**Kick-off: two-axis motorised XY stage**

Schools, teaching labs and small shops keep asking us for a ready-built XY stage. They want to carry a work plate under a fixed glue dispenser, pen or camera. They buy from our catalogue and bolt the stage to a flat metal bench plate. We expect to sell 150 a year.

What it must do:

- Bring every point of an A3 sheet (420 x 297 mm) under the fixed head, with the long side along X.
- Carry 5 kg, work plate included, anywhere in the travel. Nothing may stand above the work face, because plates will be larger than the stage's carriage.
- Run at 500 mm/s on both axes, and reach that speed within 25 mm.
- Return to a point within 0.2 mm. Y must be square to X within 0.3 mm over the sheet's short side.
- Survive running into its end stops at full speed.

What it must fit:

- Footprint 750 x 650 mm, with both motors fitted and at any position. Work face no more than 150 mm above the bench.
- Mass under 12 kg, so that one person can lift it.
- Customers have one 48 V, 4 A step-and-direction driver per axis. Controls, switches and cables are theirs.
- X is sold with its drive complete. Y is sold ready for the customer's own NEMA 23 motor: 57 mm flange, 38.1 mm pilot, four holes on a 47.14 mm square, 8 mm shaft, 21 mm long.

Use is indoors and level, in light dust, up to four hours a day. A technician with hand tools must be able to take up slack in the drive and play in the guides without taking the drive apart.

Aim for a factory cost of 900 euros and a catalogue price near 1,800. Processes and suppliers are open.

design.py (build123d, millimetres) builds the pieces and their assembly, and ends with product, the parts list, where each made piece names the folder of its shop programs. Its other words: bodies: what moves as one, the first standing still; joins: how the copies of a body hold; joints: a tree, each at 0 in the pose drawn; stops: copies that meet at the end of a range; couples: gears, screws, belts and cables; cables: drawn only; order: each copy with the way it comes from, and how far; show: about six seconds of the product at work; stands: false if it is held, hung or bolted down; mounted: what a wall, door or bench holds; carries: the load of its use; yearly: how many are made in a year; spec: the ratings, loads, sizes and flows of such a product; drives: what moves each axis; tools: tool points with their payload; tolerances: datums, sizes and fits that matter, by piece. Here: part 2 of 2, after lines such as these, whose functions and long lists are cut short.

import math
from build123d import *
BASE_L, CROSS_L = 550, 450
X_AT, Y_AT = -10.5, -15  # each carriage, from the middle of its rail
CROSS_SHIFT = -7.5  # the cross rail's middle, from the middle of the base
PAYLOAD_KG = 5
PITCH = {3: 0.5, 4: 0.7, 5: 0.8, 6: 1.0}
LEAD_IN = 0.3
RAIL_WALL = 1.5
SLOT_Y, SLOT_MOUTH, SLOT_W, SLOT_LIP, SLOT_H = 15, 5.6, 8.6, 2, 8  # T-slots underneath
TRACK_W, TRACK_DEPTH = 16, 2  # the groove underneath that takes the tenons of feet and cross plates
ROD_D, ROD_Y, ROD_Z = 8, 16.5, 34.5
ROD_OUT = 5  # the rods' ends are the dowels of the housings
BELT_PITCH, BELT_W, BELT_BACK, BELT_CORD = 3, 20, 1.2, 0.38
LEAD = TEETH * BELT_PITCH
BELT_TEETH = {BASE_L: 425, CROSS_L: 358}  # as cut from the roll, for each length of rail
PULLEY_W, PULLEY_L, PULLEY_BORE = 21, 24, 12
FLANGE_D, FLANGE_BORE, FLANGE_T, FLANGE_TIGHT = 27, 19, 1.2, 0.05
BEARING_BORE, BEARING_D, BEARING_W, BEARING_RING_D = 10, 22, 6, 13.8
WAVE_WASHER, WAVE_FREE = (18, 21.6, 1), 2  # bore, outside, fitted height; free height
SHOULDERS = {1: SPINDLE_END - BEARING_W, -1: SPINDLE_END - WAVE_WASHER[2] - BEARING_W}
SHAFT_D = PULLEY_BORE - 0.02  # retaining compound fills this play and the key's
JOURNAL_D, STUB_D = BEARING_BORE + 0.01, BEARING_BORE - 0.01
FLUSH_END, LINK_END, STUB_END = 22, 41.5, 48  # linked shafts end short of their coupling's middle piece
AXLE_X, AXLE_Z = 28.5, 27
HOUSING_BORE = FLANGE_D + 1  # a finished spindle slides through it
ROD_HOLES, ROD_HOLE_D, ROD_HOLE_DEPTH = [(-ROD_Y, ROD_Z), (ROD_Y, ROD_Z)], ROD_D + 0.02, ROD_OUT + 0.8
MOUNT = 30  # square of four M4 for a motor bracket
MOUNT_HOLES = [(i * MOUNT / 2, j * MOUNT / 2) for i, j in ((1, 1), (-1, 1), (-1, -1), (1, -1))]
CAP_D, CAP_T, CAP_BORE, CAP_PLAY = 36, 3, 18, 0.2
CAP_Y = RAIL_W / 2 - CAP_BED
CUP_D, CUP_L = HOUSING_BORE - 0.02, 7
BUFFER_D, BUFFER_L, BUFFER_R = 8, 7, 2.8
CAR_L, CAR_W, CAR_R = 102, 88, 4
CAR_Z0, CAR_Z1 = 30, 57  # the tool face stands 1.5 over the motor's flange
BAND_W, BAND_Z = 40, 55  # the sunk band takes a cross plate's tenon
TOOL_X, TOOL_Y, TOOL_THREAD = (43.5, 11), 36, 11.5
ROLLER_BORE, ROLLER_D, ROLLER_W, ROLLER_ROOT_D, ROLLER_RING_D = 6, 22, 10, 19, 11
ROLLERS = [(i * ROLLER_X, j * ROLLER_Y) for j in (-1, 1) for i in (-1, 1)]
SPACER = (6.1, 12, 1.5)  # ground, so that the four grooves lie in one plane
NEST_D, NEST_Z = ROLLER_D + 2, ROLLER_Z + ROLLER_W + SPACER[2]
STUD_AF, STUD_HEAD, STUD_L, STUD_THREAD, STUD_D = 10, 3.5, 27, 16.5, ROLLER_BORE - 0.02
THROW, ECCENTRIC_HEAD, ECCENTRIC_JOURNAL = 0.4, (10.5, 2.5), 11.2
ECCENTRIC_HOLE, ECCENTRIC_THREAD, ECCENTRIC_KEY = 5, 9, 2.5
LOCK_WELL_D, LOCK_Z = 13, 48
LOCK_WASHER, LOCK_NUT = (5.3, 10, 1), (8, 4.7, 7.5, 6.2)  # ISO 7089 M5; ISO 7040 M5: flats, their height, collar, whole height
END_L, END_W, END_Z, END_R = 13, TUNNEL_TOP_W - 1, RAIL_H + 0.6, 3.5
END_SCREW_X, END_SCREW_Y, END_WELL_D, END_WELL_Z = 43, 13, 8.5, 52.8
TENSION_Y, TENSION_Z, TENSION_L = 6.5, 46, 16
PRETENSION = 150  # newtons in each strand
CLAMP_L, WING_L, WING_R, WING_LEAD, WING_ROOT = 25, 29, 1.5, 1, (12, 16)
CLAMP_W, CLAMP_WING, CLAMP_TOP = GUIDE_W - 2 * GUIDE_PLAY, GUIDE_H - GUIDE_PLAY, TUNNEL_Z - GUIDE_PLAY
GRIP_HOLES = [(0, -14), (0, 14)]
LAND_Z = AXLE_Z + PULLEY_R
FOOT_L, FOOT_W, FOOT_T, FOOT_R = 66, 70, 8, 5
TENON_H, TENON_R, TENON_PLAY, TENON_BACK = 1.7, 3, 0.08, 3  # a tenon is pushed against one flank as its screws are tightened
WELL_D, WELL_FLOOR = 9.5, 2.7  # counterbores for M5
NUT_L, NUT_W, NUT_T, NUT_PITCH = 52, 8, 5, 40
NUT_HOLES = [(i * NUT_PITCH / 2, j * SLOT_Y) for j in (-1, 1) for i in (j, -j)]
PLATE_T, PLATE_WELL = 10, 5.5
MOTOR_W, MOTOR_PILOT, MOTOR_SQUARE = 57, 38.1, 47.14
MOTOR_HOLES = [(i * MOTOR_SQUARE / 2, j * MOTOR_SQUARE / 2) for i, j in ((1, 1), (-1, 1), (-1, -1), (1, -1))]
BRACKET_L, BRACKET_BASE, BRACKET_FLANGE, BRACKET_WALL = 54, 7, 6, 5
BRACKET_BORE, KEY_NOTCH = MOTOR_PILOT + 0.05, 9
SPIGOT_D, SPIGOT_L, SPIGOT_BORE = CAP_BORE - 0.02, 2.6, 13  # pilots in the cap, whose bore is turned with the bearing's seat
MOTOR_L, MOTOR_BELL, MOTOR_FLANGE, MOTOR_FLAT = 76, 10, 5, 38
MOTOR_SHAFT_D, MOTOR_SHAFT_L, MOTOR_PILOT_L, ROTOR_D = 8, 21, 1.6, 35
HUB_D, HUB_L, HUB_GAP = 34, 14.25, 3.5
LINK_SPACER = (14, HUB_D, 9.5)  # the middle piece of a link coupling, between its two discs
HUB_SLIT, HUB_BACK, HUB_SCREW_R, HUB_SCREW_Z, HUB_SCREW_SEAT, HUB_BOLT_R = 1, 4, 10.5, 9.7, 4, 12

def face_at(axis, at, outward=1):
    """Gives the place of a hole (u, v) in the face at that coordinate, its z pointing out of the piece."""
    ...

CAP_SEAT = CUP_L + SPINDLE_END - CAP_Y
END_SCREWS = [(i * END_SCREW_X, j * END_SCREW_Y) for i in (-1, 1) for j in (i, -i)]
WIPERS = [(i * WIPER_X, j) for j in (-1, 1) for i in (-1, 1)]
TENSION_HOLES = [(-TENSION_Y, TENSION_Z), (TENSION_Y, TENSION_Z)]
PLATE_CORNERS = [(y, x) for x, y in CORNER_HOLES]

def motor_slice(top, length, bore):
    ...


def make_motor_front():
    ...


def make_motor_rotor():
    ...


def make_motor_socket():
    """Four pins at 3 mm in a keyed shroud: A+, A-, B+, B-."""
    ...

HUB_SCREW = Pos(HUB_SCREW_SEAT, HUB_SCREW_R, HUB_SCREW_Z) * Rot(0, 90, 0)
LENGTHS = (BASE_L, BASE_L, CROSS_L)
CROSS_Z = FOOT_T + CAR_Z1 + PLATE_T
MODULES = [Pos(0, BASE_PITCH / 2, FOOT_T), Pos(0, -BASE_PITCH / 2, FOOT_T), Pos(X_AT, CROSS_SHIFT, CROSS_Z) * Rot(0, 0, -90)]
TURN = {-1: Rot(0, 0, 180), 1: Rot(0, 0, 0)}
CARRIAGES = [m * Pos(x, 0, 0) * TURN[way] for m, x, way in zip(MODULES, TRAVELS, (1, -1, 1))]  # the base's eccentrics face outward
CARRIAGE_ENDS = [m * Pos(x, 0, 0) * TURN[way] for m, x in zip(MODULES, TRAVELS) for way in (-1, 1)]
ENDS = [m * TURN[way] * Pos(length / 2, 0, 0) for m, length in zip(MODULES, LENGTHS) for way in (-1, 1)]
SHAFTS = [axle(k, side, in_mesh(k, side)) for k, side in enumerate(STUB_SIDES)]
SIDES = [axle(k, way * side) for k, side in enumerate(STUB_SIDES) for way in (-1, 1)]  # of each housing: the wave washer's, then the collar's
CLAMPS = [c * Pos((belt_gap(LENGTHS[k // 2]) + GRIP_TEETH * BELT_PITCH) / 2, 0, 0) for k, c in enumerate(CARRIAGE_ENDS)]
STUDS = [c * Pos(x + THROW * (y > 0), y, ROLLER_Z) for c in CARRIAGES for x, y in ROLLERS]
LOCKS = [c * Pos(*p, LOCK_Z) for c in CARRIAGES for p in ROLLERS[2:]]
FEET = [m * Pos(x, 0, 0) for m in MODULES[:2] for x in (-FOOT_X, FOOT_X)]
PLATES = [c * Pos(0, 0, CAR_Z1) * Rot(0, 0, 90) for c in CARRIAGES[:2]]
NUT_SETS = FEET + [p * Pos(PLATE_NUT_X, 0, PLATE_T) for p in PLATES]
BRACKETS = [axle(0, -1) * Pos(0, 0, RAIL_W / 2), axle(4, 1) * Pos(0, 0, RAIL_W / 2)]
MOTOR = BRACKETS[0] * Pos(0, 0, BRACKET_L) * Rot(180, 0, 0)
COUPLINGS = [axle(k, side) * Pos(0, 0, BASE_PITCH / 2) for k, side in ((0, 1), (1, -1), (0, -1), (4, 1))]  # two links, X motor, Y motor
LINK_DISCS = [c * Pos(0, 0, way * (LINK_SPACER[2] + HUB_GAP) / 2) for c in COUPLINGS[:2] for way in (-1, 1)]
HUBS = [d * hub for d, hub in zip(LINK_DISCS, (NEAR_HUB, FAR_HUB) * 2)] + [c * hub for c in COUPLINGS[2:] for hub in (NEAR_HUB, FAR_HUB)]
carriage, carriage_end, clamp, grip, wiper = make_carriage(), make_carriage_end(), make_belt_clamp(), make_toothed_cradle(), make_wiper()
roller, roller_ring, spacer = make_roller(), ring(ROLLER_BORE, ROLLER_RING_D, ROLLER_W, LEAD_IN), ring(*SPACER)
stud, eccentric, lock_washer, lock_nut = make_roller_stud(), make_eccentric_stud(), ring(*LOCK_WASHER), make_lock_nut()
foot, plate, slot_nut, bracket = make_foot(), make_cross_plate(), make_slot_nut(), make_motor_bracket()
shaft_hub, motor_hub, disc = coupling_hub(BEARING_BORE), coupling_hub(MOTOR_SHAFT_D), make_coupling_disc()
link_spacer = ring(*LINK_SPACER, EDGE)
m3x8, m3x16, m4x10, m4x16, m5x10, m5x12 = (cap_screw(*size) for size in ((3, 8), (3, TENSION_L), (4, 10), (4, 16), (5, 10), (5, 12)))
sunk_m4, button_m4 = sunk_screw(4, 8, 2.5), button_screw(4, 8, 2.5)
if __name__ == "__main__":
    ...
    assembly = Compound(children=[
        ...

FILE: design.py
        *[s * roller_ring for s in STUDS],  # Roller inner ring
        *[s * stud for k, s in enumerate(STUDS) if k % 4 < 2],  # Roller stud
        *[s * eccentric for k, s in enumerate(STUDS) if k % 4 >= 2],  # Eccentric stud
        *[s * Pos(0, 0, ROLLER_W) * spacer for s in STUDS],  # Roller washer
        *[p * lock_washer for p in LOCKS],  # Eccentric washer
        *[p * Pos(0, 0, LOCK_WASHER[2]) * lock_nut for p in LOCKS],  # Eccentric lock nut
        *[c * Pos(x, side * ROD_Y, ROD_Z) * TURN[side] * Plane.YZ.location * wiper for c in CARRIAGES for x, side in WIPERS],  # Wiper
        *[c * Pos(CAR_L / 2, 0, END_Z) * carriage_end for c in CARRIAGE_ENDS],  # Carriage end
        *[c * Pos(*p, END_WELL_Z) * button_m4 for c in CARRIAGE_ENDS for p in END_SCREWS[2:]],  # Carriage end screw
        *[c * face_at("x", CLAMP_L / 2 + TENSION_L)(*p) * m3x16 for c in CLAMPS for p in TENSION_HOLES],  # Tension screw
        *[c * clamp for c in CLAMPS],  # Belt clamp
        *[c * grip for c in CLAMPS],  # Toothed cradle
        *[c * Pos(*p, CLAMP_TOP) * sunk_m4 for c in CLAMPS for p in GRIP_HOLES],  # Clamp screw
        *[f * Pos(0, 0, -FOOT_T) * foot for f in FEET],  # Foot
        *[p * plate for p in PLATES],  # Cross plate
        *[p * Pos(*c, PLATE_T - PLATE_WELL) * m5x12 for p in PLATES for c in PLATE_CORNERS],  # Plate screw
        *[n * Pos(0, y, SLOT_LIP) * slot_nut for n in NUT_SETS for y in (-SLOT_Y, SLOT_Y)],  # Slot nut
        *[n * face_at("z", -WELL_FLOOR, -1)(*p) * m5x10 for n in NUT_SETS for p in NUT_HOLES],  # Rail screw
        *[b * bracket for b in BRACKETS],  # Motor bracket
        *[b * Pos(*p, BRACKET_BASE) * m4x16 for b in BRACKETS for p in MOUNT_HOLES],  # Bracket screw
        *[h * shaft_hub for h in HUBS[:4]],  # Link coupling hub
        *[d * disc for d in LINK_DISCS],  # Link coupling disc
        *[c * Pos(0, 0, -LINK_SPACER[2] / 2) * link_spacer for c in COUPLINGS[:2]],  # Link coupling spacer
        *[h * shaft_hub for h in HUBS[4::2]],  # Drive coupling output hub
        *[h * motor_hub for h in HUBS[5::2]],  # Drive coupling input hub
        *[c * disc for c in COUPLINGS[2:]],  # Drive coupling disc
        *[h * HUB_SCREW * m4x10 for h in HUBS],  # Coupling screw
        MOTOR * make_motor_front(),  # Motor front bell-1
        MOTOR * motor_slice(-MOTOR_BELL, MOTOR_L - 2 * MOTOR_BELL, ROTOR_D + 0.2),  # Motor stator-1
        MOTOR * motor_slice(MOTOR_BELL - MOTOR_L, MOTOR_BELL, MOTOR_SHAFT_D + 0.06),  # Motor rear bell-1
        MOTOR * make_motor_rotor(),  # Motor rotor-1
        MOTOR * Pos(MOTOR_W / 2, 0, MOTOR_BELL / 2 - MOTOR_L) * make_motor_socket(),  # Motor socket-1
        *[MOTOR * face_at("z", -MOTOR_FLANGE, -1)(*p) * m4x10 for p in MOTOR_HOLES],  # Motor screw
    ])


# ---- The product
def some(name, each, *sets):
    """The copies of a piece that belong to those sets (modules, ends, sides), at so many a set."""
    return [f"{name}-{k * each + n + 1}" for k in sets for n in range(each)]


def way_of(place, x, y, z):
    return [round(v, 4) + 0 for v in (place * Pos(x, y, z)).position - place.position]


def put(copies, place, way, travel):
    return {"put": copies, "from": way_of(place, *way), "travel": travel}


RAILS = ["Base rail-1", "Base rail-2", "Cross rail-1"]
RODS = [some("Base guide rod", 2, 0), some("Base guide rod", 2, 1), some("Cross guide rod", 2, 0)]
BELTS = ["Base belt-1", "Base belt-2", "Cross belt-1"]
SHAFT_NAMES = ["Through shaft-1", *some("Stub shaft", 3, 0), "Cross shaft-1", "Idler shaft-1"]
MOTOR_PARTS = ["Motor stator-1", "Motor rotor-1", "Motor front bell-1", "Motor rear bell-1", "Motor socket-1"]
COUPLING_PARTS = [[*some("Link coupling hub", 2, k), *some("Link coupling disc", 2, k), f"Link coupling spacer-{k + 1}"] for k in (0, 1)] + \
                 [[f"Drive coupling {part}-{k}" for part in ("output hub", "input hub", "disc")] for k in (1, 2)]


def fixed_parts(m):
    """What stands still in a module."""
    per_end = {"End housing": 1, "Housing screw": 4, "End cover": 1, "Cover screw": 4, "Buffer": 2, "Bearing cap": 2, "Cap screw": 6,
               "Bearing outer ring": 2, "Wave washer": 1, "Slot nut": 2, "Rail screw": 4}
    return [RAILS[m], BELTS[m], *RODS[m], *(c for name, each in per_end.items() for c in some(name, 2 * each, m))]


def guide_parts(m):
    counts = {"Carriage": 1, "Roller inner ring": 4, "Roller stud": 2, "Eccentric stud": 2, "Roller washer": 4, "Eccentric washer": 2, "Eccentric lock nut": 2, "Wiper": 4}
    return [c for name, each in counts.items() for c in some(name, each, m)]


def carriage_parts(m):
    counts = {"Carriage end": 2, "Carriage end screw": 4, "Tension screw": 4, "Belt clamp": 2, "Toothed cradle": 2, "Clamp screw": 4}
    return guide_parts(m) + [c for name, each in counts.items() for c in some(name, each, m)]


def shaft_parts(*ends):
    return [*(SHAFT_NAMES[k] for k in ends), *some("Key", 1, *ends), *some("Pulley", 1, *ends), *some("Pulley flange", 2, *ends), *some("Bearing inner ring", 2, *ends)]


def carriage_steps(m):
    """The carriage runs on with its eccentrics open. On the rail they are turned until the play is gone, and their nuts get 4 N m."""
    at = MODULES[m]
    return [{"group": f"carriage {m + 1}", "steps": [
        {"put": some("Carriage", 1, m)},
        put(some("Roller washer", 4, m), at, (0, 0, -1), 20),
        put(some("Roller", 4, m) + some("Roller inner ring", 4, m), at, (0, 0, -1), 20),
        put(some("Roller stud", 2, m) + some("Eccentric stud", 2, m), at, (0, 0, -1), 35),
        put(some("Wiper", 4, m), at, (0, 0, -1), 20),
        put(some("Eccentric washer", 2, m), at, (0, 0, 1), 20),
        put(some("Eccentric lock nut", 2, m), at, (0, 0, 1), 20)]},
        put([f"@carriage {m + 1}"], at, (-1, 0, 0), LENGTHS[m] / 2 + CAR_L)]


def belt_steps(m):
    """With the carriage rolled aside, the belt's ends are laid in their cradles and clamped. It rolls back over them, and its four screws draw the belt tight."""
    at, clear = MODULES[m], {"aside": {c: way_of(MODULES[m], CAR_L, 0, 0) for c in guide_parts(m) + some("Roller", 4, m)}}
    steps = [put(some("Toothed cradle", 2, m), at, (0, 0, 1), 30) | clear,
             {"put": [BELTS[m]], "in_place": "threaded"},
             put(some("Belt clamp", 2, m), at, (0, 0, 1), 30) | clear,
             put(some("Clamp screw", 4, m), at, (0, 0, 1), 30) | clear]
    for k in (2 * m, 2 * m + 1):
        steps += [{"group": f"tensioner {k + 1}", "steps": [{"put": some("Carriage end", 1, k)}, put(some("Tension screw", 2, k), ENDS[k], (1, 0, 0), 25)]},
                  put([f"@tensioner {k + 1}"], ENDS[k], (1, 0, 0), 30),
                  put(some("Carriage end screw", 2, k), at, (0, 0, 1), 20)]
    return steps


def end_steps(k):
    """The spindle is bonded and pressed up on the bench. It slides in from the side, and comes out again behind one cap."""
    at, sprung, fixed = ENDS[k], 2 * k, 2 * k + 1
    return [put(some("End housing", 1, k), at, (1, 0, 0), 20),
            put(some("Housing screw", 4, k), at, (1, 0, 0), 70),
            put(some("Buffer", 2, k), at, (-1, 0, 0), 15),
            {"group": f"sprung cap {k + 1}", "steps": [{"put": some("Bearing cap", 1, sprung)}, put(some("Wave washer", 1, k), SIDES[sprung], (0, 0, -1), 15)]},
            put([f"@sprung cap {k + 1}"], SIDES[sprung], (0, 0, 1), 20),
            put(some("Cap screw", 3, sprung), SIDES[sprung], (0, 0, 1), 20),
            {"group": f"pulley {k + 1}", "steps": [{"put": some("Pulley", 1, k)}, *(put(some("Pulley flange", 1, s), SIDES[s], (0, 0, 1), 10) for s in (sprung, fixed))]},
            {"group": f"spindle {k + 1}", "steps": [
                {"put": [SHAFT_NAMES[k]]},
                put(some("Key", 1, k), SHAFTS[k], (1, 0, 0), 10),
                put([f"@pulley {k + 1}"], SHAFTS[k], (0, 0, -1), 65),
                *(put(some("Bearing outer ring", 1, s) + some("Bearing inner ring", 1, s), SIDES[s], (0, 0, 1), 40) for s in (sprung, fixed))]},
            put([f"@spindle {k + 1}"], SIDES[fixed], (0, 0, 1), 75),
            put(some("Bearing cap", 1, fixed), SIDES[fixed], (0, 0, 1), 40),
            put(some("Cap screw", 3, fixed), SIDES[fixed], (0, 0, 1), 20)]


def seat_steps(k):
    """A foot or cross plate slides on over the rail's end with its nuts loose on their screws, which are then tightened from below."""
    at = ENDS[k]
    return [{"group": f"seat {k + 1}", "steps": [
        {"put": some("Foot", 1, k) if k < 4 else some("Cross plate", 1, k - 4)},
        put(some("Rail screw", 4, k), at, (0, 0, -1), 25),
        put(some("Slot nut", 2, k), at, (0, 0, 1), 15)]},
        put([f"@seat {k + 1}"], at, (1, 0, 0), LENGTHS[k // 2] / 2 + 10)]


def module_steps(m):
    at, ends = MODULES[m], (2 * m, 2 * m + 1)
    steps = [{"put": [RAILS[m]]}, put(RODS[m], at, (1, 0, 0), LENGTHS[m] + 15), *seat_steps(ends[0]), *seat_steps(ends[1])]
    steps += carriage_steps(m) + end_steps(ends[0]) + end_steps(ends[1]) + belt_steps(m)
    for k in ends:
        steps += [put(some("End cover", 1, k), ENDS[k], (1, 0, 0), 50), put(some("Cover screw", 4, k), ENDS[k], (1, 0, 0), 20)]
    return steps


def bracket_steps(k):
    return [put(some("Motor bracket", 1, k), BRACKETS[k], (0, 0, 1), 35),
            put(some("Bracket screw", 4, k), BRACKETS[k], (0, 0, 1), 70),
            put(COUPLING_PARTS[2 + k], BRACKETS[k], (0, 0, 1), 50)]


def tighten(*hubs):
    return [put(some("Coupling screw", 1, h), HUBS[h], (1, 0, 0), 40) for h in hubs]


def made(folder, material, finish, **more):
    return {"folder": folder, "material": material, "finish": finish, **more}


def screw(size):
    return {"bought": size, "finish": "stainless steel"}


def thread(d, start, end, male=False):
    return {"male": male, "d": d, "pitch": PITCH[d], "from": start, "to": end}


def fit(at, size, **more):
    return {"at": at, "size": size, **more}


def planes(place, *points):
    return [{"at": at, "place": place} for at in points]


def drawing(features, *datums):
    return {"general": "ISO 2768-mK", "features": features} | ({"datums": list(datums)} if datums else {})


def hinge(name, on, place, axis):
    return {"name": name, "type": "hinge", "on": on, "moves": name, "at": list(place.position), "axis": axis}


def go(x, y, seconds):
    """A move of the tool face to (x, y)."""
    run = [x] * 8 + [-y] * 4
    turns = {f"roller {k + 1}": round(run[k] * (1 if k % 4 < 2 else -1) * 360 / (math.pi * ROLLER_ROOT_D)) for k in range(12)}
    return {"move": {"x": x, "y": y, **turns}, "seconds": seconds}


ALUMINIUM, EXTRUDED = "aluminium 6061-T6", "aluminium 6063-T6"
BLACK, CHAMPAGNE, GREEN = "#2b262b anodised aluminium", "#c6b29c anodised aluminium", "#4f9a62 anodised aluminium"
STEPPER = "NEMA 23 stepper motor 57 x 76, 2 N m, 4 A, 48 V, 1.8 degrees"
LINK_COUPLING, DRIVE_COUPLING = "clamp double-disc coupling D34 L45, bores 10 and 10, 6 N m, for 0.15 mm offset", "clamp disc coupling D34 L32, bores 8 and 10, 6 N m"
OPEN_BELT = "open toothed belt HTD 3M, 3 mm pitch, 20 wide, steel cords"
TRACK_ROLLER = "U-groove track roller bearing 6 x 22 x 10 for 8 mm rod, sealed"
HUB = {"finish": GREEN, "material": ALUMINIUM, "grams": 27, "threads": [thread(4, [-HUB_SLIT / 2, HUB_SCREW_R, HUB_SCREW_Z], [-11, HUB_SCREW_R, HUB_SCREW_Z])]}
X_HALF, Y_HALF = ((length - CAR_L) / 2 - BUFFER_L for length in (BASE_L, CROSS_L))
X_RANGE, Y_RANGE = [-X_HALF - X_AT, X_HALF - X_AT], [-Y_HALF + Y_AT, Y_HALF + Y_AT]
RATED_NM, PEAK_NM = 1, 1.6  # the stepper at 400 rpm, and at low speed
WAYS, ROD_SEAT = (-1, 1), [ROD_OUT / 2, *ROD_HOLES[0]]
THRUST = 2000 * math.pi / LEAD  # newtons for each N m of the motor

product = {
    "name": "XY belt-driven linear gantry",
    "yearly": 150,
    "pieces": {
        "Base rail": made("base_rail", EXTRUDED, CHAMPAGNE, set=True),
        "Cross rail": made("cross_rail", EXTRUDED, CHAMPAGNE, set=True),
        "Base guide rod": made("base_rod", "hardened shaft steel", "chrome"),  # the bar is sold hardened, ground and chromed
        "Cross guide rod": made("cross_rod", "hardened shaft steel", "chrome"),
        "End housing": made("end_housing", ALUMINIUM, BLACK),
        "Bearing cap": made("bearing_cap", ALUMINIUM, BLACK),
        "End cover": made("end_cover", "ABS", "#2b262b plastic"),
        "Buffer": made("buffer", "TPU", "#3c9be0 plastic"),
        "Pulley": made("pulley", ALUMINIUM, "anodised aluminium"),
        "Pulley flange": made("pulley_flange", ALUMINIUM, "aluminium"),
        "Through shaft": made("through_shaft", "steel C45", "steel"),
        "Stub shaft": made("stub_shaft", "steel C45", "steel"),
        "Cross shaft": made("cross_shaft", "steel C45", "steel"),
        "Idler shaft": made("idler_shaft", "steel C45", "steel"),
        "Carriage": made("carriage", ALUMINIUM, BLACK, threads=[thread(6, [*p, CAR_Z1], [*p, NEST_Z]) for p in ROLLERS[:2]]),
        "Roller stud": made("roller_stud", "stainless steel 303", "stainless steel", threads=[thread(6, [0, 0, STUD_L], [0, 0, STUD_L - STUD_THREAD], True)]),
        "Eccentric stud": made("eccentric_stud", "alloy steel 42CrMo4", "zinc steel",
                               threads=[thread(5, [-THROW, 0, STUD_L], [-THROW, 0, STUD_L - ECCENTRIC_THREAD], True)]),
        "Wiper": made("wiper", "felt", "felt"),
        "Carriage end": made("carriage_end", ALUMINIUM, BLACK),
        "Belt clamp": made("belt_clamp", ALUMINIUM, BLACK),
        "Toothed cradle": made("toothed_cradle", ALUMINIUM, BLACK),
        "Foot": made("foot", ALUMINIUM, BLACK),
        "Cross plate": made("cross_plate", ALUMINIUM, BLACK),
        "Slot nut": made("slot_nut", "mild steel S235", "zinc steel"),
        "Motor bracket": made("motor_bracket", ALUMINIUM, BLACK),
        "Base belt": {"bought": f"{OPEN_BELT}, {BELT_TEETH[BASE_L] * BELT_PITCH} long", "material": "TPU", "finish": "black rubber", "grams": 65},
        "Cross belt": {"bought": f"{OPEN_BELT}, {BELT_TEETH[CROSS_L] * BELT_PITCH} long", "material": "TPU", "finish": "black rubber", "grams": 55},
        "Bearing outer ring": {"bought": "BEARING 6900", "finish": "blackened steel"},
        "Bearing inner ring": {"bought": "BEARING 6900"},
        "Wave washer": {"bought": f"wave spring washer for a 22 mm bearing seat, 18 x 21.6 x 0.3, free height {WAVE_FREE}, 40 N at {WAVE_WASHER[2]}",
                        "material": "spring steel", "finish": "blackened steel", "grams": 0.3},
        "Key": {"bought": "parallel key DIN 6885 A 4 x 4 x 14", "material": "steel C45", "finish": "steel", "grams": 1.7},
        "Roller": {"bought": TRACK_ROLLER, "material": "bearing steel 100Cr6", "finish": "steel", "grams": 20},
        "Roller inner ring": {"bought": TRACK_ROLLER, "material": "bearing steel 100Cr6", "finish": "steel", "grams": 5},
        "Link coupling hub": {"bought": LINK_COUPLING, **HUB},
        "Link coupling disc": {"bought": LINK_COUPLING, "material": "stainless steel 304", "finish": "stainless steel", "grams": 7},
        "Link coupling spacer": {"bought": LINK_COUPLING, "material": ALUMINIUM, "finish": GREEN, "grams": 19},
        "Drive coupling output hub": {"bought": DRIVE_COUPLING, **HUB},
        "Drive coupling input hub": {"bought": DRIVE_COUPLING, **HUB},
        "Drive coupling disc": {"bought": DRIVE_COUPLING, "material": "stainless steel 304", "finish": "stainless steel", "grams": 7},
        "Motor stator": {"bought": STEPPER, "material": "electrical steel M400-50A", "finish": "#3a3438 paint", "grams": 620},
        "Motor rotor": {"bought": STEPPER, "material": "steel C45", "finish": "steel", "grams": 340},
        "Motor front bell": {"bought": STEPPER, "material": "aluminium A380", "finish": "aluminium", "grams": 72},
        "Motor rear bell": {"bought": STEPPER, "material": "aluminium A380", "finish": "aluminium", "grams": 66},
        "Motor socket": {"bought": STEPPER, "material": "PA6", "finish": "black plastic", "grams": 2},
        "Roller washer": {"bought": "precision spacer washer 6 x 12 x 1.5, hardened, faces ground to 0.01", "material": "steel C45", "finish": "steel", "grams": 1},
        "Eccentric washer": screw("ISO7089 M5"),
        "Eccentric lock nut": screw("ISO7040 M5"),
        # The fixed studs and the screws go in with medium thread lock. The tension screws have a nylon patch; the cover screws go in dry, as thread lock cracks ABS.
        "Housing screw": screw("ISO4762 M4x16"),
        "Bracket screw": screw("ISO4762 M4x16"),
        "Cover screw": screw("ISO4762 M3x8"),
        "Cap screw": screw("ISO10642 M4x8"),
        "Carriage end screw": screw("ISO7380 M4x8"),
        "Tension screw": screw("ISO4762 M3x16"),
        "Clamp screw": screw("ISO10642 M4x8"),
        "Plate screw": screw("ISO4762 M5x12"),
        "Rail screw": screw("ISO4762 M5x10"),
        "Coupling screw": screw("ISO4762 M4x10"),  # comes with its coupling and is only tightened
        "Motor screw": screw("ISO4762 M4x10"),
    },
    "bodies": {
        "base": fixed_parts(0) + fixed_parts(1),
        "x slide": carriage_parts(0) + carriage_parts(1) + fixed_parts(2) + some("Cross plate", 2, 0) + some("Plate screw", 8, 0)
        + ["Motor bracket-2"] + some("Bracket screw", 4, 1),
        "y slide": carriage_parts(2),
        "x drive shaft": shaft_parts(0, 2) + COUPLING_PARTS[0] + COUPLING_PARTS[2] + some("Coupling screw", 2, 0, 2) + ["Motor rotor-1"],
        "x return shaft": shaft_parts(1, 3) + COUPLING_PARTS[1] + some("Coupling screw", 2, 1),
        "y drive shaft": shaft_parts(4) + COUPLING_PARTS[3] + some("Coupling screw", 2, 3),
        "y return shaft": shaft_parts(5),
        **{f"roller {k + 1}": some("Roller", 1, k) for k in range(12)},
    },
    "joins": [
        *([r, RAILS[m], "crimp"] for m in range(3) for r in RODS[m]),
        *([b, f"End housing-{k + 1}", "press"] for k in range(6) for b in some("Buffer", 2, k)),
        *([r, SHAFT_NAMES[k], "press"] for k in range(6) for r in some("Bearing inner ring", 2, k)),
        *([f"Pulley-{k + 1}", SHAFT_NAMES[k], "glue"] for k in range(6)),  # anaerobic retaining compound, on the bare bore and the key
        *([f, f"Pulley-{k + 1}", "press"] for k in range(6) for f in some("Pulley flange", 2, k)),
        *([hub, shaft_name, "clamp"] for parts, shafts in zip(COUPLING_PARTS, (SHAFT_NAMES[0:3:2], SHAFT_NAMES[1:4:2], [SHAFT_NAMES[0], "Motor rotor-1"], [SHAFT_NAMES[4]]))
          for hub, shaft_name in zip(parts, shafts)),
    ],
    "joints": [
        {"name": "x", "type": "slide", "on": "base", "moves": "x slide", "at": [X_AT, 0, FOOT_T + ROD_Z], "axis": [1, 0, 0], "range": X_RANGE},
        {"name": "y", "type": "slide", "on": "x slide", "moves": "y slide", "at": [X_AT, CROSS_SHIFT - Y_AT, CROSS_Z + ROD_Z], "axis": [0, 1, 0], "range": Y_RANGE},
        hinge("x drive shaft", "base", SHAFTS[0], [0, 1, 0]),
        hinge("x return shaft", "base", SHAFTS[1], [0, 1, 0]),
        hinge("y drive shaft", "x slide", SHAFTS[4], [-1, 0, 0]),
        hinge("y return shaft", "x slide", SHAFTS[5], [-1, 0, 0]),
        *(hinge(f"roller {k + 1}", "x slide" if k < 8 else "y slide", s * Pos(0, 0, ROLLER_W / 2), [0, 0, 1]) for k, s in enumerate(STUDS)),
    ],
    "stops": [
        {"joint": "x", "at": X_RANGE[0], "between": ["Carriage-1", "Buffer-1"]},
        {"joint": "x", "at": X_RANGE[1], "between": ["Carriage-1", "Buffer-3"]},
        {"joint": "y", "at": Y_RANGE[0], "between": ["Carriage-3", "Buffer-11"]},
        {"joint": "y", "at": Y_RANGE[1], "between": ["Carriage-3", "Buffer-9"]},
    ],
    # The shafts drive the slides; each pair is stated the other way round, so that the slides are the axes
    "couples": [
        {"follows": "x drive shaft", "drive": "x", "ratio": 360 / LEAD, "between": ["Pulley-1", "Toothed cradle-1"], "belt": BELTS[0]},
        {"follows": "x return shaft", "drive": "x drive shaft", "ratio": 1, "between": ["Pulley-4", "Pulley-3"], "belt": BELTS[1]},
        {"follows": "y drive shaft", "drive": "y", "ratio": 360 / LEAD, "between": ["Pulley-5", "Toothed cradle-5"], "belt": BELTS[2]},
        {"follows": "y return shaft", "drive": "y drive shaft", "ratio": 1, "between": ["Pulley-6", "Pulley-5"], "belt": BELTS[2]},
    ],
    "drives": [{"joint": "x", "by": MOTOR_PARTS[:2], "rated": round(RATED_NM * THRUST), "peak": round(PEAK_NM * THRUST), "speed": 500}],
    "tools": [{"on": "Carriage-3", "at": [X_AT, CROSS_SHIFT - Y_AT, CROSS_Z + CAR_Z1], "payload_kg": PAYLOAD_KG}],
    # Supply: 48 V, 7 A from the buyer's cabinet, cut by its stop relay, feeds one 4 A step-and-direction driver for each axis.
    # X motor: both phases come from its driver by a 4 x 0.75 mm2 lead that plugs into the keyed socket on the rear bell.
    # The stage has no brake, encoder, sensor, fan or cable of its own. The buyer's home and limit switches bolt to the T-slots under each rail.
    "cables": [],
    "order": [
        *module_steps(0),
        *(put(COUPLING_PARTS[k], COUPLINGS[k], (0, 0, 1), 30) for k in (0, 1)),
        {"group": "twin module", "steps": module_steps(1)},
        # On the bench plate each pair of stubs is clocked to 0.02: lengthwise by sliding the twin, in height by foil glued under a foot.
        put(["@twin module"], MODULES[1], (0, -1, 0), 30),
        {"group": "cross module", "steps": module_steps(2) + bracket_steps(1) + tighten(6, 7)},
        put(["@cross module"], MODULES[2], (0, 0, 1), 30),
        # With these out, Y lifts off to open the base's eccentrics. Belts and couplings stay as set, and the tenons put it back square.
        put(some("Plate screw", 8, 0), MODULES[2], (0, 0, 1), 25),
        *tighten(0, 1, 2, 3),  # the cross module now holds both carriages level; the far coupling last
        *bracket_steps(0),
        put(MOTOR_PARTS, MOTOR, (0, 0, -1), 30),
        *tighten(4, 5),  # before the motor's screws, so that the coupling centres the motor within its pilot's play
        put(some("Motor screw", 4, 0), MOTOR, (0, 0, -1), 90),
    ],
    "show": [go(-180, -150, 1), go(200, -150, 1.2), go(200, 130, 1), go(-180, 130, 1.2), go(-180, -150, 1), go(0, 0, 1)],
    "carries": [{"on": ["Carriage-3"], "newtons": round(9.81 * PAYLOAD_KG)}],
    "stands": False,
    "mounted": some("Foot", 4, 0),  # four M5 a foot: the buyer's bench keeps the base modules parallel
    "tolerances": {
        # The base rails are a pair: cut from one length of extrusion, milled against the same stop, and gauged alike in length to 0.02.
        **{name: drawing([*planes(0.05, *([way * length / 2, 0, TRACK_DEPTH + RAIL_WALL / 2] for way in WAYS)),
                          *planes(0.025, *([0, way * TRACK_W / 2, TRACK_DEPTH / 2] for way in WAYS))], [0, TRACK_W / 2 + 2, 0])
           for name, length in (("Base rail", BASE_L), ("Cross rail", CROSS_L))},
        "End housing": drawing([*(fit([AXLE_X, way * (CAP_Y - CUP_L / 2), AXLE_Z], "H7", position=0.02, ra=0.8) for way in WAYS), fit(ROD_SEAT, "H7"),
                                *planes(0.05, *([AXLE_X, way * CAP_Y, AXLE_Z - (CAP_D + HOUSING_BORE) / 4] for way in WAYS))], [0, 0, AXLE_Z - 4], ROD_SEAT),
        "Bearing cap": drawing([fit([CUP_D / 2, 0, -CUP_L / 2], "js7"), fit([BEARING_D / 2, 0, -CUP_L / 2], "H7", position=0.02, ra=0.8),
                                fit([CAP_BORE / 2, 0, CAP_T / 2], "H7", position=0.02),
                                *planes(0.05, [(BEARING_D + CAP_BORE) / 4, 0, CAP_SEAT - CUP_L], [0, -CUP_D / 2, CAP_T])],
                               [0, -(CAP_D + CUP_D) / 4, 0], [CUP_D / 2, 0, -CUP_L / 2]),
        "Carriage": drawing([*(fit([*p, (NEST_Z + LOCK_Z) / 2], "H7") for p in ROLLERS[2:]), *planes(0.02, *([x + SPACER[1] / 2, y, NEST_Z] for x, y in ROLLERS)),
                             *planes(0.015, *([0, way * BAND_W / 2, CAR_Z1 - 1] for way in WAYS))], [0, TOOL_Y, CAR_Z1]),
        "Cross plate": drawing(planes(0.015, *([0, way * (TRACK_W - TENON_PLAY) / 2, PLATE_T + 1] for way in WAYS),
                                      *([way * (BAND_W - TENON_PLAY) / 2, END_SCREW_X + 2, -1] for way in WAYS)), [TOOL_Y, 0, 0]),
        "Foot": drawing([*planes(0.02, [0, SLOT_Y, FOOT_T]), *planes(0.015, *([0, way * (TRACK_W - TENON_PLAY) / 2, FOOT_T + 1] for way in WAYS))], [NUT_PITCH / 2, 0, 0]),
        "Motor bracket": drawing([fit([SPIGOT_D / 2, 0, -SPIGOT_L / 2], "js7"), fit([BRACKET_BORE / 2, 0, BRACKET_L - BRACKET_FLANGE / 2], "H7", position=0.04)],
                                 [MOUNT / 2, 0, 0], [SPIGOT_D / 2, 0, -SPIGOT_L / 2]),
        # Keyway and key seat are JS9.
        "Pulley": drawing([*(fit([0, (FLANGE_BORE + FLANGE_TIGHT) / 2, way * (PULLEY_W + FLANGE_T) / 2], "js7") for way in WAYS), fit([-PULLEY_BORE / 2, 0, 0], "H7")]),
        "Pulley flange": drawing([fit([FLANGE_BORE / 2, 0, FLANGE_T / 2], "JS7")]),
        **{name: drawing([*(fit([JOURNAL_D / 2, 0, way * (SHOULDERS[way] + BEARING_W / 2)], "h5", ra=0.4) for way in WAYS), fit([-SHAFT_D / 2, 0, 0], "h6"),
                          *(fit([STUB_D / 2, 0, way * (LINK_END - HUB_L / 2)], "js6") for way in stubs),
                          *planes(0.05, *([JOURNAL_D / 2 + LEAD_IN, 0, way * SHOULDERS[way]] for way in WAYS))])
           for name, stubs in (("Through shaft", WAYS), ("Stub shaft", (1,)), ("Cross shaft", (1,)), ("Idler shaft", ()))},
    },
    "spec": {"grams": 8400,
             "volts": 48, "mates": [["Motor bracket-2", "NEMA 23"]],
             "loads": [{"on": "Toothed cradle-6", "newtons": PRETENSION + round(PEAK_NM * THRUST), "way": [0, -1, 0], "at": list((CLAMPS[5] * Pos(0, 0, LAND_Z)).position)}]},
}
